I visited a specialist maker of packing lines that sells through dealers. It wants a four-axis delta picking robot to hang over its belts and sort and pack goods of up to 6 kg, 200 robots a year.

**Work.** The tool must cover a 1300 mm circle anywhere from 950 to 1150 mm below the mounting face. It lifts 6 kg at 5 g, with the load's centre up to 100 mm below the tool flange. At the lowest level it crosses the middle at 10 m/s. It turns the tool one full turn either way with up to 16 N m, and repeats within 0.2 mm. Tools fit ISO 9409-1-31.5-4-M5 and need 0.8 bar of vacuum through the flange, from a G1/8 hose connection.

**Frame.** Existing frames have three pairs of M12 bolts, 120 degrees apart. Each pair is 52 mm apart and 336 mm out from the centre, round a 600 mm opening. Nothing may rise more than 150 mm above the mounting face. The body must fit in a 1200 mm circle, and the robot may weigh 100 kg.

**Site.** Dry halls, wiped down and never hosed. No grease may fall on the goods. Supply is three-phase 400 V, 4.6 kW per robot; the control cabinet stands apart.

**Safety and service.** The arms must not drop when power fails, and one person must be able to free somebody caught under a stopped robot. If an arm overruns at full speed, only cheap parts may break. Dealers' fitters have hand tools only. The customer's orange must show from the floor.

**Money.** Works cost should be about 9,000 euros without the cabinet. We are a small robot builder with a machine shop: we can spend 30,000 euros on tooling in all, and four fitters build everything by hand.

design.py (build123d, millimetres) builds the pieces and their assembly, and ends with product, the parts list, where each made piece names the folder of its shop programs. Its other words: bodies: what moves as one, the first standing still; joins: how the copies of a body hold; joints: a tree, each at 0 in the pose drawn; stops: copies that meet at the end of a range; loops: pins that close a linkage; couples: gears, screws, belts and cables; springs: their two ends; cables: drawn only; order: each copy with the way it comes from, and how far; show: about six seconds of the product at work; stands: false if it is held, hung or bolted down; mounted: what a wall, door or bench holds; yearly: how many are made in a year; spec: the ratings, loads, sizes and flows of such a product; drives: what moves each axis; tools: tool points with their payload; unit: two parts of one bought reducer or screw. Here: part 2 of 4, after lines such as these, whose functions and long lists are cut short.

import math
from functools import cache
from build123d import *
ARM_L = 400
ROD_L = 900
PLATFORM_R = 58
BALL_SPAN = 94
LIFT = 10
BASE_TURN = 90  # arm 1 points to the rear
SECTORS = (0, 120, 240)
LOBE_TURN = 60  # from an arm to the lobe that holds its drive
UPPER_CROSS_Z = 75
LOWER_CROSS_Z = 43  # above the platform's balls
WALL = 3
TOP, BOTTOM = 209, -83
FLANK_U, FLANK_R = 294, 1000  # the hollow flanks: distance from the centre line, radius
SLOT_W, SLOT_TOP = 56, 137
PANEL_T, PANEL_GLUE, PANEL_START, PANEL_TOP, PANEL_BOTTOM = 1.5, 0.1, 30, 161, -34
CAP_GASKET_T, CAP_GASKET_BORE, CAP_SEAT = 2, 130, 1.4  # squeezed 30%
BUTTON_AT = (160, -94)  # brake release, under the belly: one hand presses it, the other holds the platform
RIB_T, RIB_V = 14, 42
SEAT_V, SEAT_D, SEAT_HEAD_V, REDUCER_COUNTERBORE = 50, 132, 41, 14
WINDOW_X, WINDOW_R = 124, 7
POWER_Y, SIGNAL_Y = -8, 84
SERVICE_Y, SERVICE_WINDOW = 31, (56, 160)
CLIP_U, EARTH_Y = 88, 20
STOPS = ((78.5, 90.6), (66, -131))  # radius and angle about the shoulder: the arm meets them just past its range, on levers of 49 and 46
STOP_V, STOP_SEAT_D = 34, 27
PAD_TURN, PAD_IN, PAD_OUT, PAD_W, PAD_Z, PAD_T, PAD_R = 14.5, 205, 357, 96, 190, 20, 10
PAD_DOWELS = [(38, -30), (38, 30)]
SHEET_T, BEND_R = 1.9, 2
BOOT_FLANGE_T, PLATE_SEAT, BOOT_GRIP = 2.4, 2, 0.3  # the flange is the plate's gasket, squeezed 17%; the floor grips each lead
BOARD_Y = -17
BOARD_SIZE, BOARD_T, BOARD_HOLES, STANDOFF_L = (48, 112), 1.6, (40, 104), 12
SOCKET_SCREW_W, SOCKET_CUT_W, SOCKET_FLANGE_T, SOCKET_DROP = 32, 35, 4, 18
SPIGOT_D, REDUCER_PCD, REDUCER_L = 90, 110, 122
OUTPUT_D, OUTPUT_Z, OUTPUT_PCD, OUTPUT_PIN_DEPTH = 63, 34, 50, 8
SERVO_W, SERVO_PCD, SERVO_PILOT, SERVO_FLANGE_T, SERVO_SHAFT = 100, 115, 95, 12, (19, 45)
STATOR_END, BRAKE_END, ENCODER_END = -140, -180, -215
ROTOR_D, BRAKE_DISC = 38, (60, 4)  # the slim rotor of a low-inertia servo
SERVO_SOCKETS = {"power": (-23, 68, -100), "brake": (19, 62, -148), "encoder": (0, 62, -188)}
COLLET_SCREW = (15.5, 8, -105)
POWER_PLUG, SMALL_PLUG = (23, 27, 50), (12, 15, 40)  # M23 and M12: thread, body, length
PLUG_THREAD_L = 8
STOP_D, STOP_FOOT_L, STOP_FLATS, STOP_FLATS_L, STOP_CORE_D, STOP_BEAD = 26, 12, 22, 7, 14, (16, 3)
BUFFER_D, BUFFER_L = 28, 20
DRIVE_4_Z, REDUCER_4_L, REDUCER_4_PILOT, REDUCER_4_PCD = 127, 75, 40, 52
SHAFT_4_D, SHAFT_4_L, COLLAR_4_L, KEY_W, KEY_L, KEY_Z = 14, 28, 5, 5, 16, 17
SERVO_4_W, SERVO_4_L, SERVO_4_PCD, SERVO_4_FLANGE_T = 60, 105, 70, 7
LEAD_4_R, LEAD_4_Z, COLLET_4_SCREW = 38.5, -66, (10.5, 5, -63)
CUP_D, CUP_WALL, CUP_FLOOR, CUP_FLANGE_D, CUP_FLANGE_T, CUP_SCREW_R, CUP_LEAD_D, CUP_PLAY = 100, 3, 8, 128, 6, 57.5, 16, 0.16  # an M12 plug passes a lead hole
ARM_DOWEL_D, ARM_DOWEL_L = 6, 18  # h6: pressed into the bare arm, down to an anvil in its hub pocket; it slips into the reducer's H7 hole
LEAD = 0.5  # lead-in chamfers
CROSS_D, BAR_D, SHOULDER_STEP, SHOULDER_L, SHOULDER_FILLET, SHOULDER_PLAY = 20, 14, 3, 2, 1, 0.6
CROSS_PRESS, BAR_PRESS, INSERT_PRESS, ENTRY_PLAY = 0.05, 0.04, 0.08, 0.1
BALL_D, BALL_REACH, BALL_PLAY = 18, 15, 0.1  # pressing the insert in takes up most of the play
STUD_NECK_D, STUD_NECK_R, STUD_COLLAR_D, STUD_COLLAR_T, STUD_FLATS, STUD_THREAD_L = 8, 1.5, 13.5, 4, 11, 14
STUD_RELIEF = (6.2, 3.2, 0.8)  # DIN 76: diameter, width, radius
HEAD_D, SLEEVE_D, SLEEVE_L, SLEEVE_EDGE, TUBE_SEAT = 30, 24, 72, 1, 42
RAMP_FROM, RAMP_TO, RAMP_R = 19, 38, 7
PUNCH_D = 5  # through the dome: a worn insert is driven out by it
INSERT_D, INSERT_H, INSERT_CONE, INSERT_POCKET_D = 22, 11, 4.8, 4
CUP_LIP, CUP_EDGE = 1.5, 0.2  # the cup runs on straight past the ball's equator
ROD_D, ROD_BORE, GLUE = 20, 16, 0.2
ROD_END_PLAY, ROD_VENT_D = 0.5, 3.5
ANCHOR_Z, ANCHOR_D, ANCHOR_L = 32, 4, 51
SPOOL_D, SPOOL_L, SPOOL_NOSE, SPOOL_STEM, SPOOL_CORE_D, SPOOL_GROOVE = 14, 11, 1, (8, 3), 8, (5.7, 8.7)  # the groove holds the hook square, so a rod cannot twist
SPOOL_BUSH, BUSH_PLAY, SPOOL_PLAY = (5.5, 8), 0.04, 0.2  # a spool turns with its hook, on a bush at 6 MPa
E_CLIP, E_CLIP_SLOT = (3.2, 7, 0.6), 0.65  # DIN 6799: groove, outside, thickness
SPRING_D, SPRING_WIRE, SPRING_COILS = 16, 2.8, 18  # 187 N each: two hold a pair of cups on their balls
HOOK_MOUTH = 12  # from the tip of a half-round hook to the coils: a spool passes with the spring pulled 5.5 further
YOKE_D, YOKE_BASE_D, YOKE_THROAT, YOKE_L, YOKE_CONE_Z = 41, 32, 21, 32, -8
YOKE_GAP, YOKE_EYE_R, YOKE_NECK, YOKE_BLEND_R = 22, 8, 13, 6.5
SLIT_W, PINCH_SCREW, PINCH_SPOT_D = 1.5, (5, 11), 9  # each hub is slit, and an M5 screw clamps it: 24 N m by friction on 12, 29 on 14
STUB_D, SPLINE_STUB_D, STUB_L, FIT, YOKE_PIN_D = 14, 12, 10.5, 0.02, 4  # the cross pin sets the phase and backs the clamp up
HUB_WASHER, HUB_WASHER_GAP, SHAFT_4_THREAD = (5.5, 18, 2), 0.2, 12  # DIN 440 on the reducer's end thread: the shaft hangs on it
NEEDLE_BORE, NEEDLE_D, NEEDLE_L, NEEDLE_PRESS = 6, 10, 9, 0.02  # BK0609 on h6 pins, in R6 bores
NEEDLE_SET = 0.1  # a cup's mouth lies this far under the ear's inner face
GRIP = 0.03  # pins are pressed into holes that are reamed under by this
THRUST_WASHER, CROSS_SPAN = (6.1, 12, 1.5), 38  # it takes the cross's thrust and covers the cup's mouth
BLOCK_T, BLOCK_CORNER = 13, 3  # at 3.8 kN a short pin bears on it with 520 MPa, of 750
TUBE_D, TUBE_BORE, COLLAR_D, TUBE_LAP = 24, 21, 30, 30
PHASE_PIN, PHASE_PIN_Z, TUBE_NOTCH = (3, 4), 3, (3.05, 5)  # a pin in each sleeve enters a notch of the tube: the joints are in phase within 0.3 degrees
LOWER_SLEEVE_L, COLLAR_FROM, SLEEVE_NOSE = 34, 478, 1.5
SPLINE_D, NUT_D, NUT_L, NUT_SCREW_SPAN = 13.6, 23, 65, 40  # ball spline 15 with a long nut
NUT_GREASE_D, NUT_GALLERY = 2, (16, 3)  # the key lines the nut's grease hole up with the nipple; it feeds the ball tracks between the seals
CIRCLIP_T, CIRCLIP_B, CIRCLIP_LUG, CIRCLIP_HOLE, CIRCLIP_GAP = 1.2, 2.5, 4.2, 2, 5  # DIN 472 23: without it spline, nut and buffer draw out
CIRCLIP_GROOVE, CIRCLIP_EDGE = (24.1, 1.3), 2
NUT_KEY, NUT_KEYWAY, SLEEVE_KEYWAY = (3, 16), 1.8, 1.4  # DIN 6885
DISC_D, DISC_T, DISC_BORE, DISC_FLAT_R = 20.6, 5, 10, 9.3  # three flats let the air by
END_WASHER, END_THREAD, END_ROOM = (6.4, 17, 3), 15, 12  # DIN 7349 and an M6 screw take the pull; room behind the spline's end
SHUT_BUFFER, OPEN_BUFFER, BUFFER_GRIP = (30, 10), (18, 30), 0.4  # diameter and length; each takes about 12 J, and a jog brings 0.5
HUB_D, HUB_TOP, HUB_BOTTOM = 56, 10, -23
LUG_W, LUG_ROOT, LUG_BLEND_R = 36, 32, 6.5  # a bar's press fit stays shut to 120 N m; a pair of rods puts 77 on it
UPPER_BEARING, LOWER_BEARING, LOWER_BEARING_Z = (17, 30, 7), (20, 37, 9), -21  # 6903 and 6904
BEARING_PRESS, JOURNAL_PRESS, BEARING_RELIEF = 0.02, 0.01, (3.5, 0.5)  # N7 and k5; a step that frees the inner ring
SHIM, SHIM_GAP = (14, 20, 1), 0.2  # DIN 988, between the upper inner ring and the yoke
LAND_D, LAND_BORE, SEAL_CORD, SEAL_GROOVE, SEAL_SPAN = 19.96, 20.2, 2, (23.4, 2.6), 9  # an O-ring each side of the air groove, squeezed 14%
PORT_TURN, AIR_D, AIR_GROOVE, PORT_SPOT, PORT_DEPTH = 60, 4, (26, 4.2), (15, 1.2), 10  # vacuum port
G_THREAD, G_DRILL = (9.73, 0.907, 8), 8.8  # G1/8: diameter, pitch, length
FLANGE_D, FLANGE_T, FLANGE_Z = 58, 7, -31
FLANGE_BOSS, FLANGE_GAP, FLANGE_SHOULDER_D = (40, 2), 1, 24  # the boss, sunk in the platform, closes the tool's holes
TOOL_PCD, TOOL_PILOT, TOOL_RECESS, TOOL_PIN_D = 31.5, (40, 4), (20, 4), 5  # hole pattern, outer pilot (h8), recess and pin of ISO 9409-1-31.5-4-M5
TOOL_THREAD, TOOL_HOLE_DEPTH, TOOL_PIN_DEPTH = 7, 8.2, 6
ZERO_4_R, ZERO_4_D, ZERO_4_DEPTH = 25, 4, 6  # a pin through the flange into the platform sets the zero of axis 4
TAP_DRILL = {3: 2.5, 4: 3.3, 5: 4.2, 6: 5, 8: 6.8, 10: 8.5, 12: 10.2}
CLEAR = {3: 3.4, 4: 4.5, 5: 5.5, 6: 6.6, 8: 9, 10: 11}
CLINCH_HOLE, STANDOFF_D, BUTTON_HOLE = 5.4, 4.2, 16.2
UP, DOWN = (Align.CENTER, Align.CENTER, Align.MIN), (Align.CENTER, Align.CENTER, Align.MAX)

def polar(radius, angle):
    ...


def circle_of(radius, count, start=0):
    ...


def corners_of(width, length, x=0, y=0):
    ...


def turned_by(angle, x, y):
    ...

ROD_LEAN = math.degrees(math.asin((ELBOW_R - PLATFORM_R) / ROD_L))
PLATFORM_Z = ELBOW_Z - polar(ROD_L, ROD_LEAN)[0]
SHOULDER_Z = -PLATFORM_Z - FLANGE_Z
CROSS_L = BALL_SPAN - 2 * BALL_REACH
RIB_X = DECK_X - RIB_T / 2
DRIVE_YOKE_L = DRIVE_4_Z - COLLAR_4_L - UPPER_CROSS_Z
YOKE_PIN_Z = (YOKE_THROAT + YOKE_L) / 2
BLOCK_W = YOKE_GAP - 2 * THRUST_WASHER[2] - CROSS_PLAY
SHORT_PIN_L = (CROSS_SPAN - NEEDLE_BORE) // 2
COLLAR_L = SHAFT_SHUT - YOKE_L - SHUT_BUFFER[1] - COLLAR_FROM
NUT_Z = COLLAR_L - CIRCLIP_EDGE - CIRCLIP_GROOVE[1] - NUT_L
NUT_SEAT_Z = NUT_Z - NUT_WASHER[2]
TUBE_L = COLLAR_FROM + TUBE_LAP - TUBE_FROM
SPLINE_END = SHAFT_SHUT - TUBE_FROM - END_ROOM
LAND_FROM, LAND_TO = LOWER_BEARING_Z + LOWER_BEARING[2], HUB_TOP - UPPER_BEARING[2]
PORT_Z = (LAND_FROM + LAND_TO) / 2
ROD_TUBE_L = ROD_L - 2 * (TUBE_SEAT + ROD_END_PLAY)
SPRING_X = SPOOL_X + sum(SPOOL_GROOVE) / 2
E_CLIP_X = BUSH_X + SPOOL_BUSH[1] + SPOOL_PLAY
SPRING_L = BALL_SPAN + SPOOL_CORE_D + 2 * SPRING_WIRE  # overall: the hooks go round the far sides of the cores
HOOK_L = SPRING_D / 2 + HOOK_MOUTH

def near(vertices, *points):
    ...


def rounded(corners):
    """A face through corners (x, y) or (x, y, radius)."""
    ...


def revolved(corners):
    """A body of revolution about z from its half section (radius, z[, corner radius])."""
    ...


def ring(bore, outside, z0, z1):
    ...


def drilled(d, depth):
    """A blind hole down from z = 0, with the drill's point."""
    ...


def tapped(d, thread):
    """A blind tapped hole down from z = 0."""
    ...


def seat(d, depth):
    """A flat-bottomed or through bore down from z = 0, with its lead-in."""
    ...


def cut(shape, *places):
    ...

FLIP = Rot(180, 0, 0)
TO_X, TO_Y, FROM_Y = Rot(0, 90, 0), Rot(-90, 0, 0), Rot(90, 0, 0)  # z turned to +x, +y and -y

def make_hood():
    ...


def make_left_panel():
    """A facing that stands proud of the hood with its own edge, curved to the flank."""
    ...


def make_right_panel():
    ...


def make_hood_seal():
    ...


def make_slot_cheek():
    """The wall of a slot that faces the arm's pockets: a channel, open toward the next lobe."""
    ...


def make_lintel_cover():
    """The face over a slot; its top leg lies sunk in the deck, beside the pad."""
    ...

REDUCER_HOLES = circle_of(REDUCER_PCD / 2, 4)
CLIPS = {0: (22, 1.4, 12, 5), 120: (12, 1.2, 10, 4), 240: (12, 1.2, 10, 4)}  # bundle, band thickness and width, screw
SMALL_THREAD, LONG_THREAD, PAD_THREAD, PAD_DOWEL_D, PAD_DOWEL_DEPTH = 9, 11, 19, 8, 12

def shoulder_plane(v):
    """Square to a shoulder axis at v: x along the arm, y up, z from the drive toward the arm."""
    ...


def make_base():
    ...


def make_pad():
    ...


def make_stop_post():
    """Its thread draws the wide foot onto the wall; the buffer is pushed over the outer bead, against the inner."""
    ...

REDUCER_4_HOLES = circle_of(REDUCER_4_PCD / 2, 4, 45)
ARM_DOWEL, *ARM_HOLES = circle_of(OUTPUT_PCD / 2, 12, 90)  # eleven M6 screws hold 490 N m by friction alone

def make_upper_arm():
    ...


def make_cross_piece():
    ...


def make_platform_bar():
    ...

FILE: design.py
def stud_section(stock=0):
    """Half section of the ball stud; z = 0 is its shoulder. Stock is left on the ball for grinding."""
    relief, neck = STUD_RELIEF[0] / 2, STUD_NECK_D / 2
    with BuildSketch(mode=Mode.PRIVATE) as section:
        add(rounded([(0, -STUD_THREAD_L), (relief, -STUD_THREAD_L), (4, 4 - relief - STUD_THREAD_L), (4, -STUD_RELIEF[1]), (relief, -STUD_RELIEF[1] / 2), (relief, 0, STUD_RELIEF[2]),
                     (STUD_COLLAR_D / 2, 0), (STUD_COLLAR_D / 2, STUD_COLLAR_T), (neck, STUD_COLLAR_T, STUD_NECK_R), (neck, BALL_REACH), (0, BALL_REACH)]))
        with Locations((0, BALL_REACH)):
            Circle(BALL_D / 2 + stock)
        Rectangle(BALL_D, 4 * BALL_D, align=(Align.MIN, Align.CENTER), mode=Mode.INTERSECT)
        fillet(near(section.vertices(), (neck, BALL_REACH - math.sqrt((BALL_D / 2) ** 2 - neck ** 2))), STUD_NECK_R)
    return section.sketch


def make_ball_stud():
    with BuildPart() as stud:
        with BuildSketch(Plane.XZ):
            add(stud_section())
        revolve(axis=Axis.Z)
        with Locations(*[(0, side * (STUD_FLATS + STUD_COLLAR_T) / 2, 0) for side in (-1, 1)]):  # spanner flats
            Box(BALL_D, STUD_COLLAR_T, STUD_COLLAR_T, align=UP, mode=Mode.SUBTRACT)
    return stud.part


# ---- Rods: a socket has its ball at the origin, its tube along +z and its dome on +y
def socket_relief():
    """What is cut from the inner side, in y and z."""
    out = CUP_LIP - SLEEVE_D
    return rounded([(-CUP_LIP, -HEAD_D), (-CUP_LIP, RAMP_FROM, RAMP_R), (out, 2 * RAMP_TO - RAMP_FROM), (out, -HEAD_D)])


def make_socket():
    r, floor = INSERT_D / 2, -INSERT_H - CUP_LIP
    with BuildPart() as socket:
        Sphere(HEAD_D / 2)
        add(revolved([(0, 0), (SLEEVE_D / 2, 0), (SLEEVE_D / 2, SLEEVE_L - SLEEVE_EDGE), (SLEEVE_D / 2 - SLEEVE_EDGE, SLEEVE_L), (0, SLEEVE_L)]))
        cut(seat(ROD_D + GLUE, SLEEVE_L - TUBE_SEAT), (0, 0, SLEEVE_L))
        cut(drilled(ROD_VENT_D, TUBE_SEAT - ANCHOR_Z), (0, 0, TUBE_SEAT))
        with BuildSketch(Plane.YZ):
            add(socket_relief())
        extrude(amount=HEAD_D, both=True, mode=Mode.SUBTRACT)
        with Locations(FROM_Y * Pos(0, 0, CUP_LIP)):
            add(revolved([(0, 0), (0, floor), (r - INSERT_CONE, floor), (r, floor + INSERT_CONE), (r, -LEAD), (r + LEAD, 0)]), mode=Mode.SUBTRACT)
            Hole(PUNCH_D / 2)
        with Locations(Pos(0, 0, ANCHOR_Z) * TO_X):
            Hole((ANCHOR_D - GRIP) / 2)
    return socket.part


def make_cup_insert():
    """In use the ball and the springs keep it on the floor of its seat. The pocket at its pole takes the wear dust."""
    r, cup, cone = (INSERT_D + INSERT_PRESS) / 2, (BALL_D + BALL_PLAY) / 2, INSERT_CONE + ENTRY_PLAY
    with BuildPart() as insert:
        add(revolved([(0, -INSERT_H), (r - cone, -INSERT_H), (r, cone - INSERT_H), (r, CUP_LIP), (cup + CUP_EDGE, CUP_LIP), (cup, CUP_LIP - CUP_EDGE), (cup, 0), (0, 0)]))
        Cylinder(INSERT_POCKET_D / 2, cup, align=DOWN, mode=Mode.SUBTRACT)
        Sphere(cup, mode=Mode.SUBTRACT)
    return insert.part


def make_spool():
    stem, core, rim, (low, high) = SPOOL_STEM[0] / 2, SPOOL_CORE_D / 2, SPOOL_D / 2, SPOOL_GROOVE
    with BuildPart() as spool:
        add(revolved([(0, 0), (stem, 0), (stem, SPOOL_STEM[1]), (rim, SPOOL_STEM[1]), (rim, low), (core, low), (core, high), (rim, high),
                      (rim, SPOOL_L - SPOOL_NOSE), (rim - SPOOL_NOSE, SPOOL_L), (0, SPOOL_L)]))
        Hole((SPOOL_BUSH[0] - GRIP) / 2)
    return spool.part


def make_spring():
    """Its long hooks are open at the side and lie in one plane."""
    bend, wire = (SPRING_D - SPRING_WIRE) / 2, SPRING_WIRE / 2
    with BuildPart() as spring:
        with BuildSketch(Plane.XY.offset(SPRING_D / 2)):
            with Locations((bend, 0)):
                Circle(wire)
        revolve(axis=Axis((0, 0, SPRING_D / 2), (0, 1, 0)), revolution_arc=180)
        with Locations((bend, 0, SPRING_D / 2)):
            Cylinder(wire, HOOK_MOUTH, align=UP)
        with Locations((bend, 0, HOOK_L)):  # where the end turn is bent up
            Box(SPRING_WIRE + LEAD, SPRING_WIRE + LEAD, SPRING_WIRE)
        mirror(about=Plane.XY.offset(SPRING_L / 2))
        add(ring(SPRING_D - 2 * SPRING_WIRE, SPRING_D, HOOK_L, SPRING_L - HOOK_L))
    return spring.part


def carbon_tube(bore, d, length):
    with BuildPart() as tube:
        add(ring(bore, d, 0, length))
    return tube.part


def make_centre_tube():
    with BuildPart() as tube:
        add(ring(TUBE_BORE, TUBE_D, 0, TUBE_L))
        with BuildSketch(Plane.XZ):  # notches for the phase pins
            with Locations((0, 0), (0, TUBE_L)):
                SlotOverall(2 * TUBE_NOTCH[1], TUBE_NOTCH[0], rotation=90)
        extrude(amount=-TUBE_D, mode=Mode.SUBTRACT)
    return tube.part


# ---- Centre shaft: a yoke has its cross at the origin, its pins along x and its base on -z
def yoke_section(length):
    return [(YOKE_BASE_D / 2 - 1, -length), (YOKE_BASE_D / 2, 1 - length), (YOKE_BASE_D / 2, -YOKE_THROAT), (YOKE_D / 2, YOKE_CONE_Z), (YOKE_D / 2, YOKE_EYE_R)]


def yoke_side():
    """What is left of a yoke, seen along its pins."""
    with BuildSketch(mode=Mode.PRIVATE) as side:
        add(rounded([(-YOKE_NECK / 2, 0), (-YOKE_NECK / 2, -YOKE_THROAT, YOKE_BLEND_R), (-YOKE_D, -YOKE_THROAT), (-YOKE_D, -2 * YOKE_L),
                     (YOKE_D, -2 * YOKE_L), (YOKE_D, -YOKE_THROAT), (YOKE_NECK / 2, -YOKE_THROAT, YOKE_BLEND_R), (YOKE_NECK / 2, 0)]))
        Circle(YOKE_EYE_R)
        fillet(near(side.vertices(), (-YOKE_NECK / 2, -YOKE_EYE_R / 2), (YOKE_NECK / 2, -YOKE_EYE_R / 2)), YOKE_BLEND_R)
    return side.sketch


def pinch_place(length):
    """Under the head of a hub's clamp screw, which lies along x, across the slit."""
    return Pos(*PINCH_SCREW, -(YOKE_THROAT + length) / 2) * TO_X


def fork(length, bore):
    with BuildPart() as yoke:
        add(revolved([(0, -length), *yoke_section(length), (0, YOKE_EYE_R)]))
        with BuildSketch(Plane.YZ):
            add(yoke_side())
            Circle((NEEDLE_D - NEEDLE_PRESS) / 2, mode=Mode.SUBTRACT)
        extrude(amount=YOKE_D, both=True, mode=Mode.INTERSECT)
        with Locations((0, 0, -YOKE_THROAT)):
            Box(YOKE_GAP, YOKE_D, YOKE_D, align=UP, mode=Mode.SUBTRACT)
        cut(seat(bore, length), Pos(0, 0, -length) * FLIP)
        Box(SLIT_W, YOKE_D, length, align=(Align.CENTER, Align.MIN, Align.MAX), mode=Mode.SUBTRACT)
        with Locations(pinch_place(length)):
            Cylinder(PINCH_SPOT_D / 2, YOKE_D, align=UP, mode=Mode.SUBTRACT)
            Cylinder(CLEAR[5] / 2, PINCH_SCREW[0], align=DOWN, mode=Mode.SUBTRACT)
            Cylinder(2.5, YOKE_D, align=DOWN, mode=Mode.SUBTRACT)
    return yoke.part


def pinned_fork(bore):
    with BuildPart() as yoke:
        add(fork(YOKE_L, bore))
        with Locations(Pos(0, 0, -YOKE_PIN_Z) * TO_X):
            Hole(YOKE_PIN_D / 2)
    return yoke.part


def make_yoke():
    return pinned_fork(STUB_D)


def make_spline_yoke():
    return pinned_fork(SPLINE_STUB_D)


KEYWAY_TO = SHAFT_4_D / 2 + 2.3  # DIN 6885
HUB_WASHER_Z, HUB_WASHER_SEAT_D = SHAFT_4_L - COLLAR_4_L + HUB_WASHER_GAP - DRIVE_YOKE_L, HUB_WASHER[1] + 1


def make_drive_yoke():
    """Keyed and clamped; the end screw's washer draws it onto the collar of the reducer's shaft."""
    with BuildPart() as yoke:
        add(fork(DRIVE_YOKE_L, SHAFT_4_D))
        Box(KEYWAY_TO, KEY_W, DRIVE_YOKE_L, align=(Align.MIN, Align.CENTER, Align.MAX), mode=Mode.SUBTRACT)
        Cylinder(HUB_WASHER_SEAT_D / 2, -HUB_WASHER_Z, align=DOWN, mode=Mode.SUBTRACT)
    return yoke.part


def block_outline():
    half, short = BLOCK_W / 2, BLOCK_W / 2 - BLOCK_CORNER
    return rounded([turned_by(a, half, side * short) for a in range(0, 360, 90) for side in (-1, 1)])


def make_cross_block():
    with BuildPart() as block:
        with BuildSketch():
            add(block_outline())
        extrude(amount=BLOCK_T / 2, both=True)
        with Locations(TO_X, TO_Y):
            Hole((NEEDLE_BORE - GRIP) / 2)
    return block.part


PHASE_HOLES = [Pos(0, COLLAR_D / 2, z) * TO_Y for z in (TUBE_LAP - PHASE_PIN_Z, LOWER_SLEEVE_L - TUBE_LAP + PHASE_PIN_Z)]  # in the upper and the lower sleeve


def make_lower_sleeve():
    r, stub = COLLAR_D / 2, (STUB_D - FIT) / 2
    with BuildPart() as sleeve:
        add(revolved([(0, -STUB_L), (stub - LEAD, -STUB_L), (stub, LEAD - STUB_L), (stub, 0), (r, 0), (r, LOWER_SLEEVE_L - SLEEVE_NOSE), (r - SLEEVE_NOSE, LOWER_SLEEVE_L), (0, LOWER_SLEEVE_L)]))
        cut(seat(TUBE_D + GLUE, TUBE_LAP), (0, 0, LOWER_SLEEVE_L))
        with Locations(Pos(0, 0, YOKE_PIN_Z - YOKE_L) * TO_X):
            Hole(YOKE_PIN_D / 2)
        with Locations(PHASE_HOLES[1]):
            Cylinder((PHASE_PIN[0] - GRIP) / 2, r, align=DOWN, mode=Mode.SUBTRACT)
    return sleeve.part


COLLAR_HOLES = [Pos(0, 0, NUT_Z + (NUT_L + side * NUT_SCREW_SPAN) / 2) * TO_Y for side in (-1, 1, 0)]  # two set screws that take up the key's play, the nipple


def make_upper_sleeve():
    r, groove = COLLAR_D / 2, NUT_Z + NUT_L
    with BuildPart() as sleeve:
        add(revolved([(0, 0), (r - SLEEVE_NOSE, 0), (r, SLEEVE_NOSE), (r, COLLAR_L - LEAD), (r - LEAD, COLLAR_L), (0, COLLAR_L)]))
        Hole(TUBE_BORE / 2)
        cut(seat(NUT_D + FIT, COLLAR_L - NUT_SEAT_Z), (0, 0, COLLAR_L))
        add(ring(0, CIRCLIP_GROOVE[0], groove, groove + CIRCLIP_GROOVE[1]), mode=Mode.SUBTRACT)
        Box(NUT_D / 2 + SLEEVE_KEYWAY, NUT_KEY[0], COLLAR_L, align=(Align.MIN, Align.CENTER, Align.MIN), mode=Mode.SUBTRACT)
        cut(seat(TUBE_D + GLUE, TUBE_LAP), FLIP)
        with Locations(*COLLAR_HOLES):
            Cylinder(2, COLLAR_D, align=UP, mode=Mode.SUBTRACT)
        with Locations(PHASE_HOLES[0]):
            Cylinder((PHASE_PIN[0] - GRIP) / 2, r, align=DOWN, mode=Mode.SUBTRACT)
    return sleeve.part


def make_guide_disc():
    """It steadies the spline's end in the tube. Between the open buffer and the steel washer it is only pressed."""
    r, bore = DISC_D / 2, (DISC_BORE + ENTRY_PLAY) / 2
    with BuildPart() as disc:
        add(revolved([(bore, 0), (r, 0), (r, DISC_T - LEAD), (r - LEAD, DISC_T), (bore, DISC_T)]))
        with PolarLocations(DISC_FLAT_R, 3):
            Box(DISC_D, DISC_D, DISC_T, align=(Align.MIN, Align.CENTER, Align.MIN), mode=Mode.SUBTRACT)
    return disc.part


# ---- Platform: z = 0 is the plane of its balls
def platform_plan():
    with BuildSketch(mode=Mode.PRIVATE) as plan:
        Circle(HUB_D / 2)
        with PolarLocations(0, 3):
            Rectangle(PLATFORM_R + HUB_TOP, LUG_W, align=(Align.MIN, Align.CENTER))
        fillet([v for v in plan.vertices() if math.hypot(v.X, v.Y) < HUB_D / 2 + 1], LUG_BLEND_R)
    return plan.sketch


def lug_side():
    """A lug seen along its bar: level on top, round at the bar, sloping down to the hub."""
    reach, way = math.hypot(LUG_ROOT - PLATFORM_R, HUB_BOTTOM), math.atan2(HUB_BOTTOM, LUG_ROOT - PLATFORM_R)
    leave = Vector(PLATFORM_R, 0) + Vector(polar(HUB_TOP, math.degrees(way + math.acos(HUB_TOP / reach))))
    with BuildSketch(mode=Mode.PRIVATE) as side:
        with BuildLine():
            Polyline(leave, (LUG_ROOT, HUB_BOTTOM), (LUG_ROOT, HUB_TOP), (PLATFORM_R, HUB_TOP))
            ThreePointArc((PLATFORM_R, HUB_TOP), (PLATFORM_R + HUB_TOP, 0), leave)
        make_face()
    return side.sketch


SEAL_ZS = [PORT_Z + side * SEAL_SPAN / 2 for side in (-1, 1)]
LAND_GROOVES = [(d, z - width / 2, width) for (d, width), z in zip((SEAL_GROOVE, SEAL_GROOVE, AIR_GROOVE), (*SEAL_ZS, PORT_Z))]  # diameter, from, width
PORT = Rot(0, 0, PORT_TURN) * Pos(HUB_D / 2 - PORT_SPOT[1], 0, PORT_Z) * TO_X
UPPER_SEAT_D, LOWER_SEAT_D, BOSS_RECESS_D = UPPER_BEARING[1] - BEARING_PRESS, LOWER_BEARING[1] + FIT, FLANGE_BOSS[0] + 2 * FLANGE_GAP


def make_platform():
    with BuildPart() as lug_cut:
        with BuildSketch(Plane.XZ):
            with Locations((LUG_ROOT, 0)):
                Rectangle(PLATFORM_R, HUB_D, align=(Align.MIN, Align.CENTER))
            add(lug_side(), mode=Mode.SUBTRACT)
            with Locations((PLATFORM_R, 0)):
                Circle(BAR_D / 2)
        extrude(amount=LUG_W, both=True)
        with Locations(Pos(PLATFORM_R, SHOULDER_L - LUG_W / 2, 0) * FROM_Y):
            Cylinder((BAR_D + SHOULDER_STEP + SHOULDER_PLAY) / 2, LUG_W, align=UP)
    with BuildPart() as platform:
        with BuildSketch(Plane.XY.offset(HUB_BOTTOM)):
            add(platform_plan())
            Circle(LAND_BORE / 2, mode=Mode.SUBTRACT)
        extrude(amount=HUB_TOP - HUB_BOTTOM)
        for angle in SECTORS:
            add(lug_cut.part, rotation=(0, 0, angle), mode=Mode.SUBTRACT)
        for place, d, (_, outside, width) in ((Pos(0, 0, HUB_TOP), UPPER_SEAT_D, UPPER_BEARING), (Pos(0, 0, LOWER_BEARING_Z) * FLIP, LOWER_SEAT_D, LOWER_BEARING)):
            with Locations(place):
                add(seat(d, width), mode=Mode.SUBTRACT)
                Cylinder((outside - BEARING_RELIEF[0]) / 2, width + BEARING_RELIEF[1], align=DOWN, mode=Mode.SUBTRACT)
        add(ring(0, BOSS_RECESS_D, HUB_BOTTOM, LOWER_BEARING_Z), mode=Mode.SUBTRACT)
        for d, z, width in LAND_GROOVES:
            add(ring(0, d, z, z + width), mode=Mode.SUBTRACT)
        with Locations(PORT):  # G1/8 for the vacuum line
            Cylinder(PORT_SPOT[0] / 2, PORT_DEPTH, align=UP, mode=Mode.SUBTRACT)
            Cylinder(G_THREAD[0] / 2, G_THREAD[2], align=DOWN, mode=Mode.SUBTRACT)
            add(drilled(G_DRILL, PORT_DEPTH), mode=Mode.SUBTRACT)
            Cylinder(AIR_D / 2, HUB_D / 2, align=DOWN, mode=Mode.SUBTRACT)
        cut(drilled(ZERO_4_D, ZERO_4_DEPTH), Pos(ZERO_4_R, 0, HUB_BOTTOM) * FLIP)
    return platform.part


TOOL_HOLES, TOOL_PIN, FLANGE_ZERO = circle_of(TOOL_PCD / 2, 4), polar(TOOL_PCD / 2, 45), (0, -ZERO_4_R)
STUB_END = LOWER_CROSS_Z - YOKE_L + STUB_L
AIR_DEPTH = PORT_Z + AIR_D - FLANGE_Z

def output_section():
    """Outside of the output shaft from the flange's face up: tool pilot, rim, boss, lower journal, land for the O-rings, upper journal and stub."""
    rim, boss, shoulder, land, stub = FLANGE_D / 2, FLANGE_BOSS[0] / 2, FLANGE_SHOULDER_D / 2, LAND_D / 2, (STUB_D - FIT) / 2
    lower, upper = ((bearing[0] + JOURNAL_PRESS) / 2 for bearing in (LOWER_BEARING, UPPER_BEARING))
    back, top = FLANGE_Z + FLANGE_T, HUB_TOP - SHIM_GAP
    pilot, step = TOOL_PILOT[0] / 2, FLANGE_Z + TOOL_PILOT[1]
    return [(pilot - LEAD, FLANGE_Z), (pilot, FLANGE_Z + LEAD), (pilot, step), (rim - LEAD, step), (rim, step + LEAD), (rim, back - LEAD), (rim - LEAD, back), (boss, back), (boss, back + FLANGE_BOSS[1]),
            (shoulder, back + FLANGE_BOSS[1]), (shoulder, LOWER_BEARING_Z), (lower, LOWER_BEARING_Z), (lower, LAND_FROM), (land, LAND_FROM + LEAD),
            (land, LAND_TO - 3 * LEAD), (land - LEAD, LAND_TO), (upper, LAND_TO), (upper, top - LEAD), (upper - LEAD, top),
            (stub, top), (stub, STUB_END - LEAD), (stub - LEAD, STUB_END)]


def make_output_shaft():
    with BuildPart() as shaft:
        add(revolved([(0, FLANGE_Z), *output_section(), (0, STUB_END)]))
        with Locations(Pos(0, 0, FLANGE_Z) * FLIP):
            add(seat(*TOOL_RECESS), mode=Mode.SUBTRACT)
            Cylinder(G_THREAD[0] / 2, TOOL_RECESS[1] + G_THREAD[2], align=DOWN, mode=Mode.SUBTRACT)
            add(drilled(G_DRILL, AIR_DEPTH), mode=Mode.SUBTRACT)
        with Locations(*[(*p, FLANGE_Z) for p in TOOL_HOLES]):  # blind, so that no screw can reach the platform
            Cylinder(2.5, TOOL_THREAD, align=UP, mode=Mode.SUBTRACT)
            Cylinder(TAP_DRILL[5] / 2, TOOL_HOLE_DEPTH, align=UP, mode=Mode.SUBTRACT)
        cut(drilled(TOOL_PIN_D, TOOL_PIN_DEPTH), Pos(*TOOL_PIN, FLANGE_Z) * FLIP)
        with Locations(FLANGE_ZERO):
            Hole(ZERO_4_D / 2)
        with Locations(Pos(0, 0, PORT_Z) * TO_Y):
            Hole(AIR_D / 2)
        with Locations(Pos(0, 0, LOWER_CROSS_Z - YOKE_PIN_Z) * TO_Y):
            Hole(YOKE_PIN_D / 2)
    return shaft.part


# ---- Bought parts: fasteners
HEX_KEY = {3: 2.5, 4: 3, 5: 4, 6: 5, 8: 6, 10: 8}
CAP_HEAD = {4: 7, 5: 8.5, 6: 10, 8: 13, 10: 16}
BUTTON_HEAD = {3: (5.7, 1.65, 2), 4: (7.6, 2.2, 2.5), 5: (9.5, 2.75, 3), 6: (10.5, 3.3, 4)}  # across, high, key


def socketed(section, top, key, depth):
    with BuildPart() as screw:
        add(revolved(section))
        with BuildSketch(Plane.XY.offset(top)):
            RegularPolygon(key / 2, 6, major_radius=False)
        extrude(amount=-depth, mode=Mode.SUBTRACT)
    return screw.part


def shank(d, length):
    return [(0, -length), (0.4 * d, -length), (d / 2, 0.1 * d - length)]


@cache
def cap_screw(d, length):  # ISO 4762
    r = CAP_HEAD[d] / 2
    return socketed([*shank(d, length), (d / 2, 0), (r, 0), (r, 0.9 * d), (r - 0.1 * d, d), (0, d)], d, HEX_KEY[d], 0.55 * d)


@cache
def button_screw(d, length):  # ISO 7380
    head, high, key = BUTTON_HEAD[d]
    return socketed([*shank(d, length), (d / 2, 0), (head / 2, 0), (head / 2, 0.15 * high), (0.37 * head, 0.7 * high), (0.22 * head, high), (0, high)], high, key, 0.6 * high)


def set_screw(d, length):  # ISO 4026
    return socketed([*shank(d, length), (d / 2, 0), (0, 0)], 0, d / 2, 0.45 * d)


def plain_ring(bore, outside, length, start=0):
    with BuildPart() as part:
        add(ring(bore, outside, start, start + length))
    return part.part


def dowel(d, length):
    with BuildPart() as pin:
        Cylinder(d / 2, length, align=UP)
        chamfer(pin.edges().filter_by(GeomType.CIRCLE), d / 10)
    return pin.part


def make_anchor_pin():  # about its middle
    with BuildPart() as pin:
        Cylinder(ANCHOR_D / 2, ANCHOR_L)
        chamfer(pin.edges().filter_by(GeomType.CIRCLE), ANCHOR_D / 10)
        cut(ring(E_CLIP[0], 2 * ANCHOR_D, E_CLIP_X, E_CLIP_X + E_CLIP_SLOT), Location(), FLIP)
    return pin.part


def make_e_clip():  # DIN 6799, open toward +x
    groove, outside, thickness = E_CLIP
    with BuildPart() as clip:
        add(ring(groove, outside, 0, thickness))
        Box(outside, 0.85 * groove, outside, align=(Align.MIN, Align.CENTER, Align.CENTER), mode=Mode.SUBTRACT)
    return clip.part


def make_circlip():  # DIN 472, sprung into its groove, the gap at -y
    outer = CIRCLIP_GROOVE[0] / 2
    reach, across = outer - CIRCLIP_LUG + CIRCLIP_HOLE, CIRCLIP_GAP / 2 + CIRCLIP_HOLE
    turn = math.asin(across / reach)
    with BuildPart() as clip:
        with BuildSketch():
            Circle(outer + CIRCLIP_B)
            with Locations((0, -0.2 * CIRCLIP_B)):
                Circle(outer - 0.8 * CIRCLIP_B, mode=Mode.SUBTRACT)
            with Locations(Rot(0, 0, math.degrees(turn)) * Pos(-CIRCLIP_GAP / 4, -outer)):  # lugs
                Rectangle(2 * CIRCLIP_HOLE + CIRCLIP_GAP / 2, 2 * CIRCLIP_LUG)
            mirror(about=Plane.YZ)
            Circle(outer, mode=Mode.INTERSECT)
            Rectangle(CIRCLIP_GAP, 2 * outer, align=(Align.CENTER, Align.MAX), mode=Mode.SUBTRACT)
            with Locations(*[(side * across, -reach * math.cos(turn)) for side in (-1, 1)]):  # for the pliers
                Circle(CIRCLIP_HOLE / 2, mode=Mode.SUBTRACT)
        extrude(amount=CIRCLIP_T)
    return clip.part


def make_spring_pin():  # ISO 8752 4 x 30, about its middle
    with BuildPart() as pin:
        Cylinder(2, 30)
        chamfer(pin.edges().filter_by(GeomType.CIRCLE), 0.4)
        Hole(1.2)
        Box(0.5, 4, 30, align=(Align.CENTER, Align.MAX, Align.CENTER), mode=Mode.SUBTRACT)
    return pin.part


def parallel_key(width, length):  # DIN 6885 A
    with BuildPart() as key:
        with BuildSketch():
            SlotOverall(length, width)
        extrude(amount=width)
    return key.part


def make_clinch_nut():
    with BuildPart() as nut:
        add(revolved([(2, -0.9), (CLINCH_HOLE / 2, -0.9), (CLINCH_HOLE / 2, 0), (3.95, 0), (3.95, 2), (2, 2)]))
    return nut.part


def make_o_ring():  # ISO 3601 20 x 2, drawn free
    with BuildPart() as seal:
        Torus((LOWER_BEARING[0] + SEAL_CORD) / 2, SEAL_CORD / 2)
    return seal.part


def make_nipple():
    with BuildPart() as nipple:
        add(revolved([(0.6, -3.3), (2, -3.3), (2, 4), (2.6, 5.5), (1.4, 7), (0.6, 7)]))
        with BuildSketch():
            RegularPolygon(3, 6, major_radius=False)
            Circle(0.6, mode=Mode.SUBTRACT)
        extrude(amount=2.5)
    return nipple.part


# ---- Bought parts: bearings and spline
def bearing_rings(bore, outside, width):
    """Inner and outer ring; balls and seals go with the outer."""
    parting = bore + round(0.325 * (outside - bore), 1)
    return plain_ring(bore, parting, width), plain_ring(parting + 0.1, outside, width)


def make_needle_cup():  # BK0609, its mouth on z = 0
    with BuildPart() as cup:
        Cylinder(NEEDLE_D / 2, NEEDLE_L, align=UP)
        fillet(cup.edges().filter_by(GeomType.CIRCLE), 0.4)
        add(ring(0, NEEDLE_D - 1, 0.5, NEEDLE_L - 0.5), mode=Mode.SUBTRACT)
        Cylinder(NEEDLE_BORE / 2 + 0.3, NEEDLE_L / 2, align=UP, mode=Mode.SUBTRACT)
    return cup.part


def make_needles():
    with BuildPart() as needles:
        add(ring(NEEDLE_BORE + 0.9, NEEDLE_BORE + 2.2, 0.6, NEEDLE_L - 0.6))
        with Locations((0, 0, NEEDLE_L / 2)):
            with PolarLocations((NEEDLE_BORE + 1.5) / 2, 12):
                Cylinder(0.74, NEEDLE_L - 2.2)
    return needles.part


def spline_section(play=0):
    """A round shaft with two ball tracks."""
    with BuildSketch(mode=Mode.PRIVATE) as section:
        Circle(SPLINE_D / 2 + play)
        with PolarLocations(SPLINE_D / 2, 2, 90):
            Circle(1.2 - play, mode=Mode.SUBTRACT)
    return section.sketch


def make_spline_shaft():
    """Its origin is the upper cross; it runs along +z."""
    start, stub, spigot = YOKE_L - STUB_L, (SPLINE_STUB_D - FIT) / 2, DISC_BORE / 2
    with BuildPart() as shaft:
        with BuildSketch(Plane.XY.offset(YOKE_L)):
            add(spline_section())
        extrude(amount=SPLINE_END - DISC_T - YOKE_L)
        add(revolved([(0, start), (stub - LEAD, start), (stub, start + LEAD), (stub, YOKE_L), (0, YOKE_L)]))
        add(revolved([(0, SPLINE_END - DISC_T), (spigot, SPLINE_END - DISC_T), (spigot, SPLINE_END - LEAD), (spigot - LEAD, SPLINE_END), (0, SPLINE_END)]))
        with Locations(Pos(0, 0, YOKE_PIN_Z) * TO_X):
            Hole(YOKE_PIN_D / 2)
        cut(tapped(6, END_THREAD), (0, 0, SPLINE_END))
    return shaft.part


def buffer_on(shaft, d, length):
    """Drawn free: it grips its shaft or post."""
    return plain_ring(shaft - BUFFER_GRIP, d, length)


NUT_KEY_PLACE = Pos(NUT_D / 2 - NUT_KEYWAY, 0, NUT_L / 2) * TO_X


def make_spline_nut():
    with BuildPart() as nut:
        with BuildSketch():
            Circle(NUT_D / 2)
            add(spline_section(FIT), mode=Mode.SUBTRACT)
        extrude(amount=NUT_L)
        cut(parallel_key(*NUT_KEY), NUT_KEY_PLACE)
        with Locations((0, 0, NUT_L / 2)):
            Cylinder(NUT_GALLERY[0] / 2, NUT_GALLERY[1], mode=Mode.SUBTRACT)
            with Locations(TO_Y):
                Cylinder(NUT_GREASE_D / 2, NUT_D, align=UP, mode=Mode.SUBTRACT)
    return nut.part


# ---- Bought parts: drives. z = 0 is the mounting face, +z leads to the output, +y is up
SERVO_HOLES, SERVO_4_HOLES = circle_of(SERVO_PCD / 2, 4, 45), circle_of(SERVO_4_PCD / 2, 4, 45)
REDUCER_BEARING, REDUCER_BEARING_ZS = (50, 72, 12), (6, -44)  # angular contact 71910
REDUCER_SEAL, REDUCER_SEAL_Z = (OUTPUT_D - 1.5, 75, 6), 20  # drawn free: the flange spreads its lip


def flange_outline(width, across):
    with BuildSketch(mode=Mode.PRIVATE) as flange:
        Rectangle(width, width)
        Circle(across / 2, mode=Mode.INTERSECT)
    return flange.sketch


def angled_socket(plug, place, root):
    """A keyed right-angle socket that stands on a motor at height root and faces its flange."""
    (thread, body, _), (x, y, z) = plug, place
    with BuildPart(mode=Mode.PRIVATE) as socket:
        with Locations((x, y, z)):
            Cylinder(body / 2 - 1, body, align=DOWN)
            Cylinder(thread / 2, PLUG_THREAD_L, align=UP)
            with Locations(Pos(0, 0, -body / 2) * FROM_Y):
                Cylinder(body / 2 - 3, y - root, align=UP)
    return socket.part


def make_servo_stator():
    with BuildPart() as stator:
        with BuildSketch():
            add(flange_outline(SERVO_W, SEAT_D))
            with Locations(*SERVO_HOLES):
                Circle(3.5, mode=Mode.SUBTRACT)
        extrude(amount=-SERVO_FLANGE_T)
        with BuildSketch():
            RegularPolygon(SERVO_W / 2, 8, major_radius=False, rotation=22.5)
        extrude(amount=STATOR_END)
        Cylinder(SERVO_PILOT / 2, 3, align=UP)
        add(angled_socket(POWER_PLUG, SERVO_SOCKETS["power"], 35))
        add(revolved([(0, 3), (12.55, 3), (12.55, -24), (ROTOR_D / 2 + 1, -24), (ROTOR_D / 2 + 1, -124), (10.05, -124), (10.05, STATOR_END), (0, STATOR_END)]), mode=Mode.SUBTRACT)
    return stator.part


def make_servo_brake():
    with BuildPart() as brake:
        with BuildSketch(Plane.XY.offset(STATOR_END)):
            RegularPolygon(SERVO_W / 2, 8, major_radius=False, rotation=22.5)
            Circle(11, mode=Mode.SUBTRACT)
        extrude(amount=BRAKE_END - STATOR_END)
        add(angled_socket(SMALL_PLUG, SERVO_SOCKETS["brake"], 40))
        add(ring(20, BRAKE_DISC[0] + 2, -166.3 - BRAKE_DISC[1], -165.7), mode=Mode.SUBTRACT)  # room of the friction disc
    return brake.part


def make_servo_encoder():
    with BuildPart() as encoder:
        add(revolved([(0, ENCODER_END), (40, ENCODER_END, 5), (40, BRAKE_END), (22, BRAKE_END), (22, -202), (0, -202)]))
        add(angled_socket(SMALL_PLUG, SERVO_SOCKETS["encoder"], 35))
    return encoder.part


def make_servo_rotor():
    r, length, core, disc, back = SERVO_SHAFT[0] / 2, SERVO_SHAFT[1], ROTOR_D / 2, BRAKE_DISC[0] / 2, -166 - BRAKE_DISC[1]
    with BuildPart() as rotor:  # shaft, magnets, brake disc, encoder disc
        add(revolved([(0, length), (r - LEAD, length), (r, length - LEAD), (r, 3), (12.5, 3), (12.5, -24.1), (core, -24.1), (core, -123.9), (10, -123.9), (10, -166), (disc, -166),
                      (disc, back), (10, back), (10, -198), (20, -198), (20, -200), (0, -200)]))
    return rotor.part


def make_reducer_housing():
    bearing, (front, rear) = REDUCER_BEARING[1] / 2, REDUCER_BEARING_ZS
    with BuildPart() as housing:
        add(revolved([(0, 26), (41, 26), (41, 14), (SPIGOT_D / 2 - 1, 14), (SPIGOT_D / 2, 13), (SPIGOT_D / 2, 0), (64, 0), (64, -18), (47.5, -18), (47.5, -72), (0, -72)]))
        with BuildSketch(Plane.XY.offset(-72)):  # motor adapter
            add(flange_outline(SERVO_W, SEAT_D))
        extrude(amount=72 - REDUCER_L)
        add(revolved([(0, 26), (REDUCER_SEAL[1] / 2, 26), (REDUCER_SEAL[1] / 2, REDUCER_SEAL_Z), (bearing, REDUCER_SEAL_Z), (bearing, front), (bearing - 3, front), (bearing - 3, rear + 12),
                      (bearing, rear + 12), (bearing, rear), (bearing - 3, rear), (bearing - 3, -50), (15.05, -50), (15.05, -74), (30, -74), (30, 4 - REDUCER_L),
                      (SERVO_PILOT / 2, 4 - REDUCER_L), (SERVO_PILOT / 2, -REDUCER_L), (0, -REDUCER_L)]), mode=Mode.SUBTRACT)
        with Locations(*REDUCER_HOLES):
            Cylinder(4, 18, align=DOWN, mode=Mode.SUBTRACT)
        cut(tapped(6, 16), *[Pos(*p, -REDUCER_L) * FLIP for p in SERVO_HOLES])
        with Locations(Pos(*COLLET_SCREW) * TO_Y):  # way to the collet's screw
            Cylinder(6.5, SERVO_W, align=UP, mode=Mode.SUBTRACT)
    return housing.part


def make_reducer_output():
    r, journal, (front, rear) = OUTPUT_D / 2 - 0.01, REDUCER_BEARING[0] / 2 - 0.01, REDUCER_BEARING_ZS
    with BuildPart() as carrier:
        add(revolved([(0, OUTPUT_Z - 6), (15.75, OUTPUT_Z - 6), (15.75, OUTPUT_Z), (r - LEAD, OUTPUT_Z), (r, OUTPUT_Z - LEAD), (r, front + 12), (journal, front + 12), (journal, front - 1), (32, front - 1),
                      (32, rear + 13), (journal, rear + 13), (journal, rear), (28, rear), (28, rear - 5), (8, rear - 5), (8, -10), (0, -10)]))
        with Locations(*[(*p, OUTPUT_Z) for p in ARM_HOLES]):
            Cylinder(3, 15, align=DOWN, mode=Mode.SUBTRACT)
        with Locations((*ARM_DOWEL, OUTPUT_Z)):
            Cylinder(ARM_DOWEL_D / 2, OUTPUT_PIN_DEPTH, align=DOWN, mode=Mode.SUBTRACT)
    return carrier.part


def collet(section, screw, d, collar):
    """A sun shaft with a slit collar; the screw lies along y, across the slit."""
    with BuildPart() as shaft:
        add(revolved(section))
        with Locations((0, 0, screw[2])):
            Box(2 * collar, 1.5, collar, align=(Align.MIN, Align.CENTER, Align.CENTER), mode=Mode.SUBTRACT)
        with Locations(Pos(*screw) * TO_Y):
            Cylinder(CAP_HEAD[d] / 2 + 0.3, collar, align=UP, mode=Mode.SUBTRACT)
            Cylinder(CLEAR[d] / 2, screw[1], align=DOWN, mode=Mode.SUBTRACT)
            Cylinder(d / 2, 2 * collar, align=DOWN, mode=Mode.SUBTRACT)
    return shaft.part


def make_reducer_input():
    bore, floor = SERVO_SHAFT[0] / 2, SERVO_SHAFT[1] + 2 - REDUCER_L
    return collet([(0, -11), (7, -11), (7, -49.9), (15, -49.9), (15, -98), (23, -98), (23, -112), (bore, -112), (bore, floor), (0, floor)], COLLET_SCREW, 6, 23)


def make_servo_4_stator():
    with BuildPart() as stator:
        with BuildSketch():
            add(flange_outline(SERVO_4_W, 80))
            with Locations(*SERVO_4_HOLES):
                Circle(CLEAR[4] / 2, mode=Mode.SUBTRACT)
        extrude(amount=-SERVO_4_FLANGE_T)
        with BuildSketch():
            RegularPolygon(SERVO_4_W / 2, 8, major_radius=False, rotation=22.5)
        extrude(amount=25 - SERVO_4_L)
        Cylinder(25, 3, align=UP)
        add(angled_socket(SMALL_PLUG, (0, LEAD_4_R, LEAD_4_Z + 6), 25))
        add(revolved([(0, 3), (7.55, 3), (7.55, -12), (17, -12), (17, -68), (5.05, -68), (5.05, 25 - SERVO_4_L), (0, 25 - SERVO_4_L)]), mode=Mode.SUBTRACT)
    return stator.part


def make_servo_4_encoder():
    with BuildPart() as encoder:
        add(revolved([(0, -SERVO_4_L), (29, -SERVO_4_L, 4), (29, 25 - SERVO_4_L), (16, 25 - SERVO_4_L), (16, -96), (0, -96)]))
        add(angled_socket(SMALL_PLUG, (0, LEAD_4_R, LEAD_4_Z - 16), 25), rotation=(0, 0, 90))
    return encoder.part


def make_servo_4_rotor():
    with BuildPart() as rotor:
        add(revolved([(0, 30), (6.5, 30), (7, 29.5), (7, 3), (7.5, 3), (7.5, -12.1), (16, -12.1), (16, -67.9), (5, -67.9), (5, -92), (14, -92), (14, -94), (0, -94)]))
    return rotor.part


def make_reducer_4_housing():
    with BuildPart() as housing:
        Cylinder(REDUCER_4_PILOT / 2 - 0.01, 3, align=UP)
        Cylinder(SERVO_4_W / 2, 47, align=DOWN)
        with BuildSketch(Plane.XY.offset(-47)):
            add(flange_outline(SERVO_4_W, 80))
        extrude(amount=47 - REDUCER_4_L)
        add(revolved([(0, 3), (8.55, 3), (8.55, -18), (22, -18), (22, -35), (10.05, -35), (10.05, -46), (20, -46), (20, 4 - REDUCER_4_L), (25, 4 - REDUCER_4_L),
                      (25, -REDUCER_4_L), (0, -REDUCER_4_L)]), mode=Mode.SUBTRACT)
        cut(tapped(5, 10), *REDUCER_4_HOLES)
        cut(tapped(4, 11), *[Pos(*p, -REDUCER_4_L) * FLIP for p in SERVO_4_HOLES])
        with Locations(Pos(*COLLET_4_SCREW) * TO_Y):
            Cylinder(4.5, SERVO_4_W, align=UP, mode=Mode.SUBTRACT)
    return housing.part


KEY_PLACE = Pos(0, SHAFT_4_D / 2 - 3, KEY_Z) * TO_Y * Rot(0, 0, 90)


def make_reducer_4_output():
    r = (SHAFT_4_D - FIT) / 2
    with BuildPart() as carrier:
        add(revolved([(0, SHAFT_4_L), (r - LEAD, SHAFT_4_L), (r, SHAFT_4_L - LEAD), (r, COLLAR_4_L), (8.5, COLLAR_4_L), (8.5, -18.1), (21, -18.1), (21, -34.9), (4, -34.9), (4, -22), (0, -22)]))
        cut(parallel_key(KEY_W, KEY_L), KEY_PLACE)
        cut(tapped(5, SHAFT_4_THREAD), (0, 0, SHAFT_4_L))  # DIN 332 DS
    return carrier.part


def make_reducer_4_input():
    return collet([(0, -23), (3, -23), (3, -35), (10, -35), (10, -58), (16, -58), (16, -68), (7, -68), (7, -44), (0, -44)], COLLET_4_SCREW, 4, 16)


# ---- Bought parts: electrics
def plug(thread, body, length):
    """A keyed round plug with its coupling nut; it screws onto a socket that points along +z."""
    with BuildPart() as part:
        add(revolved([(thread / 2, 0), (body / 2, 0), (body / 2, length / 3), (body / 2 - 1, length / 3), (body / 2 - 1, 0.8 * length), (body / 3, length), (0, length),
                      (0, PLUG_THREAD_L), (thread / 2, PLUG_THREAD_L)]))
    return part.part


def bulkhead_socket(span, length):
    """A rectangular industrial connector: flanged housing, insert and locking lever."""
    with BuildPart() as socket:
        with BuildSketch():
            RectangleRounded(43, span + 10, 4)
            with Locations(*corners_of(SOCKET_SCREW_W, span)):
                Circle(CLEAR[4] / 2, mode=Mode.SUBTRACT)
        extrude(amount=SOCKET_FLANGE_T)
        with BuildSketch():
            RectangleRounded(43, span - 10, 4)
        extrude(amount=25)
        with BuildSketch(Plane.XY.offset(25)):
            RectangleRounded(SOCKET_CUT_W + 2, length + 4, 3)
            RectangleRounded(SOCKET_CUT_W - 5, length - 6, 2, mode=Mode.SUBTRACT)
        extrude(amount=-12, mode=Mode.SUBTRACT)
        with BuildSketch(Plane.XY.offset(25)):
            with GridLocations(8, 7.5, 3, round(length / 7.5) - 2):
                Circle(1.6)
        extrude(amount=-10, mode=Mode.SUBTRACT)
        with BuildSketch():
            RectangleRounded(SOCKET_CUT_W - 4, length - 4, WINDOW_R)
        extrude(amount=-SOCKET_DROP)
        with Locations((21.5, 0, 14)):
            Box(12, span - 20, 9)
    return socket.part


def make_button_body():
    with BuildPart() as body:
        add(revolved([(0, -3.1), (6.1, -3.1), (6.1, 2), (8.2, 2), (9, 1.2), (9, 0), (8, 0), (8, -15), (7, -15), (7, -26), (0, -26)]))
        with Locations((-4, 0, -26), (4, 0, -26)):
            Box(0.5, 2.8, 7, align=DOWN)
    return body.part


def make_button_cap():
    with BuildPart() as cap:
        add(revolved([(0, -0.5), (6, -0.5), (6, 2.3, 0.3), (0, 2.3)]))
    return cap.part


def make_button_nut():
    with BuildPart() as nut:
        with BuildSketch():
            RegularPolygon(9, 6, major_radius=False)
            Circle(8, mode=Mode.SUBTRACT)
        extrude(amount=-3)
    return nut.part


def p_clip(bundle, t, width, screw):
    """Drawn closed; the cables run along y above x = 0, the screw is at +x."""
    with BuildPart() as clip:
        with BuildSketch(Plane.XZ):
            Rectangle(bundle / 2 + 8 + width / 2, 2 * t, align=Align.MIN)
            with Locations((0, bundle / 2 + t)):
                Circle(bundle / 2 + t)
                Circle(bundle / 2, mode=Mode.SUBTRACT)
        extrude(amount=width / 2, both=True)
        with Locations((bundle / 2 + 8, 0)):
            Hole(screw / 2 + 0.2)
    return clip.part


def make_cable_bush():
    """Slit, so that it goes round a cable that has its plugs; drawn free, 0.4 over its hole."""
    r = CUP_LEAD_D / 2 + 0.2
    with BuildPart() as bush:
        add(revolved([(3, -2), (r + 1.3, -2), (r + 1.3, 0), (r, 0), (r, CUP_FLOOR - 1), (r - 1, CUP_FLOOR), (3, CUP_FLOOR)]))
    return bush.part


LUG_T, LUG_L, EARTH_WASHER = 0.8, 18, (4.3, 8, 0.5)  # the washer bites into a spot that is masked from the paint


def make_earth_lug():
    with BuildPart() as lug:
        with BuildSketch():
            Circle(4.25)
            Rectangle(9, 3.4, align=(Align.MIN, Align.CENTER))
            Circle(2.15, mode=Mode.SUBTRACT)
        extrude(amount=LUG_T)
        with Locations(Pos(7.8, 0, 2.5) * TO_X):
            Cylinder(2.45, LUG_L - 7.8, align=UP)
    return lug.part


# ---- Places
BODY = Pos(0, 0, SHOULDER_Z) * Rot(0, 0, BASE_TURN)
ARM_FRAMES = [BODY * Rot(0, 0, a) for a in SECTORS]
LOBE_FRAMES = [frame * Rot(0, 0, LOBE_TURN) for frame in ARM_FRAMES]
PADS = [frame * Rot(0, 0, PAD_TURN) * Pos(PAD_IN, 0, PAD_Z) for frame in ARM_FRAMES]
PANEL_TURN = math.degrees(PANEL_START / FLANK_R)
PANELS = {side: [frame * Pos(FLANK_U + FLANK_R, 0, 0) * Rot(0, 0, -side * PANEL_TURN) * Plane((PANEL_GLUE - FLANK_R, 0, 0), x_dir=(0, side, 0), z_dir=(1, 0, 0)).location
                 for frame in ARM_FRAMES] for side in (-1, 1)}
REDUCERS = [frame * shoulder_plane(SEAT_V) for frame in ARM_FRAMES]
OUTPUTS = [place * Rot(0, 0, LIFT) for place in REDUCERS]
SERVOS = [place * Pos(0, 0, -REDUCER_L) for place in REDUCERS]
STOP_PLACES = [frame * shoulder_plane(STOP_V) * Pos(*polar(*stop)) for frame in ARM_FRAMES for stop in STOPS]
ARMS = [frame * shoulder_plane(0) * Rot(0, 0, LIFT) for frame in ARM_FRAMES]
ELBOWS = [place * Pos(ARM_L, 0, 0) for place in ARMS]
PLATFORM = BODY * Pos(0, 0, PLATFORM_Z)
BARS = [PLATFORM * Rot(0, 0, a) * Pos(PLATFORM_R, 0, 0) * FROM_Y for a in SECTORS]
STUDS = [place * end * Pos(0, 0, CROSS_L / 2) for place in ELBOWS + BARS for end in (Location(), FLIP)]
PAIRS = [PLATFORM * Rot(0, 0, a) * Pos(PLATFORM_R, 0, 0) * Rot(0, ROD_LEAN, 0) for a in SECTORS]
RODS = [pair * turn * Pos(0, BALL_SPAN / 2, 0) for pair in PAIRS for turn in (Rot(0, 0, 180), Location())]
SOCKETS = [rod * end for rod in RODS for end in (Pos(0, 0, ROD_L) * Rot(0, 180, 0), Location())]  # elbow end, then platform end
ANCHORS = [socket * Pos(0, 0, ANCHOR_Z) * TO_X for socket in SOCKETS]
SPOOLS = [place * end for place in ANCHORS for end in (Location(), FLIP)]
SPRINGS = [pair * Pos(side * SPRING_X, 0, z) * TO_Y * Rot(0, 0, 90) for pair in PAIRS for z in (ROD_L - ANCHOR_Z, ANCHOR_Z) for side in (-1, 1)]
CUP = BODY * Pos(0, 0, TOP)
CAP = CUP * Pos(0, 0, CAP_SEAT)
REDUCER_4 = BODY * Pos(0, 0, DRIVE_4_Z) * Rot(0, 180, 0)
SERVO_4 = REDUCER_4 * Pos(0, 0, -REDUCER_4_L)
UPPER_CROSS, LOWER_CROSS = Pos(0, 0, SHOULDER_Z + UPPER_CROSS_Z), Pos(0, 0, SHOULDER_Z + PLATFORM_Z + LOWER_CROSS_Z)
DRIVE_YOKE = UPPER_CROSS * Rot(0, 0, 90) * FLIP
OUTPUT_4 = REDUCER_4 * Rot(0, 0, 90)
YOKES = [UPPER_CROSS, LOWER_CROSS * FLIP, LOWER_CROSS * Rot(0, 0, 90)]  # on the spline, the tube and the output shaft
PINCHES = [DRIVE_YOKE * pinch_place(DRIVE_YOKE_L), *[yoke * pinch_place(YOKE_L) for yoke in YOKES]]
TRUNNIONS = [yoke * end for yoke in (DRIVE_YOKE, *YOKES) for end in (TO_X, Rot(0, -90, 0))]
NEEDLES = [place * Pos(0, 0, YOKE_GAP / 2 + NEEDLE_SET) for place in TRUNNIONS]
COLLAR = LOWER_CROSS * Pos(0, 0, COLLAR_FROM)
LOWER_SLEEVE, NUT = LOWER_CROSS * Pos(0, 0, YOKE_L), COLLAR * Pos(0, 0, NUT_Z)
SPLINE = UPPER_CROSS * FLIP
DISC = SPLINE * Pos(0, 0, SPLINE_END - DISC_T)
POWER, SIGNAL = (LOBE_FRAMES[0] * Pos(WINDOW_X, y, TOP) for y in (POWER_Y, SIGNAL_Y))
BOOT = LOBE_FRAMES[2] * Pos(WINDOW_X, SERVICE_Y, TOP)
PLATE = BOOT * Pos(0, 0, PLATE_SEAT)
BOARD = PLATE * Pos(0, BOARD_Y, SHEET_T - STANDOFF_L) * Rot(0, 180, 0)  # parts hang down
BUTTON = BODY * Pos(*BUTTON_AT, BOTTOM + WALL) * FLIP
CLIP_PLACES = [frame * Pos(CLIP_U, RIB_V, SLOT_TOP) * FLIP for frame in ARM_FRAMES]
EARTH = LOBE_FRAMES[0] * Pos(RIB_X, EARTH_Y, SLOT_TOP - EARTH_WASHER[2]) * Rot(0, 180, 0)
POWER_PLUGS = [servo * Pos(*SERVO_SOCKETS["power"]) for servo in SERVOS]
BRAKE_PLUGS = [servo * Pos(*SERVO_SOCKETS["brake"]) for servo in SERVOS]
SIGNAL_PLUGS = [*[servo * Pos(*SERVO_SOCKETS["encoder"]) for servo in SERVOS], SERVO_4 * Pos(-LEAD_4_R, 0, LEAD_4_Z - 16)]
POWER_4_PLUG = SERVO_4 * Pos(0, LEAD_4_R, LEAD_4_Z + 6)

if __name__ == "__main__":
    base, pad, hood, left_panel, right_panel, cheek = make_base(), make_pad(), make_hood(), make_left_panel(), make_right_panel(), make_slot_cheek()
    stator, brake, encoder, rotor = make_servo_stator(), make_servo_brake(), make_servo_encoder(), make_servo_rotor()
    housing, carrier, sun = make_reducer_housing(), make_reducer_output(), make_reducer_input()
    reducer_bearing, reducer_seal = plain_ring(*REDUCER_BEARING), plain_ring(*REDUCER_SEAL)
    arm, cross_piece, bar, stud, stop_post = make_upper_arm(), make_cross_piece(), make_platform_bar(), make_ball_stud(), make_stop_post()
    socket, insert, spool, spring, rod = make_socket(), make_cup_insert(), make_spool(), make_spring(), carbon_tube(ROD_BORE, ROD_D, ROD_TUBE_L)
    yoke, block, needle_cup, needles, spring_pin, spline_nut = make_yoke(), make_cross_block(), make_needle_cup(), make_needles(), make_spring_pin(), make_spline_nut()
    pad_dowel, arm_dowel, anchor, long_pin, short_pin = dowel(PAD_DOWEL_D, 24), dowel(ARM_DOWEL_D, ARM_DOWEL_L), make_anchor_pin(), dowel(NEEDLE_BORE, CROSS_SPAN), dowel(NEEDLE_BORE, SHORT_PIN_L)
    buffer, clinch_nut, standoff, nut_screw = buffer_on(STOP_CORE_D, BUFFER_D, BUFFER_L), make_clinch_nut(), plain_ring(3, STANDOFF_D, STANDOFF_L), set_screw(4, 4)
    (upper_inner, upper_outer), (lower_inner, lower_outer) = bearing_rings(*UPPER_BEARING), bearing_rings(*LOWER_BEARING)
    o_ring, thrust_washer = make_o_ring(), plain_ring(*THRUST_WASHER)
    power_plug, small_plug, small_clip, bush, nut_key = plug(*POWER_PLUG), plug(*SMALL_PLUG), p_clip(*CLIPS[120]), make_cable_bush(), parallel_key(*NUT_KEY)
    spool_bush, e_clip, phase_pin, hood_seal, lintel_cover = plain_ring(ANCHOR_D + BUSH_PLAY, *SPOOL_BUSH), make_e_clip(), dowel(*PHASE_PIN), make_hood_seal(), make_lintel_cover()
    assembly = Compound(children=[
        BODY * base,  # Base-1
        *[place * pad for place in PADS],  # Mounting pad
        *[place * Pos(*p, 1 - PAD_DOWEL_DEPTH) * pad_dowel for place in PADS for p in PAD_DOWELS],  # Pad dowel
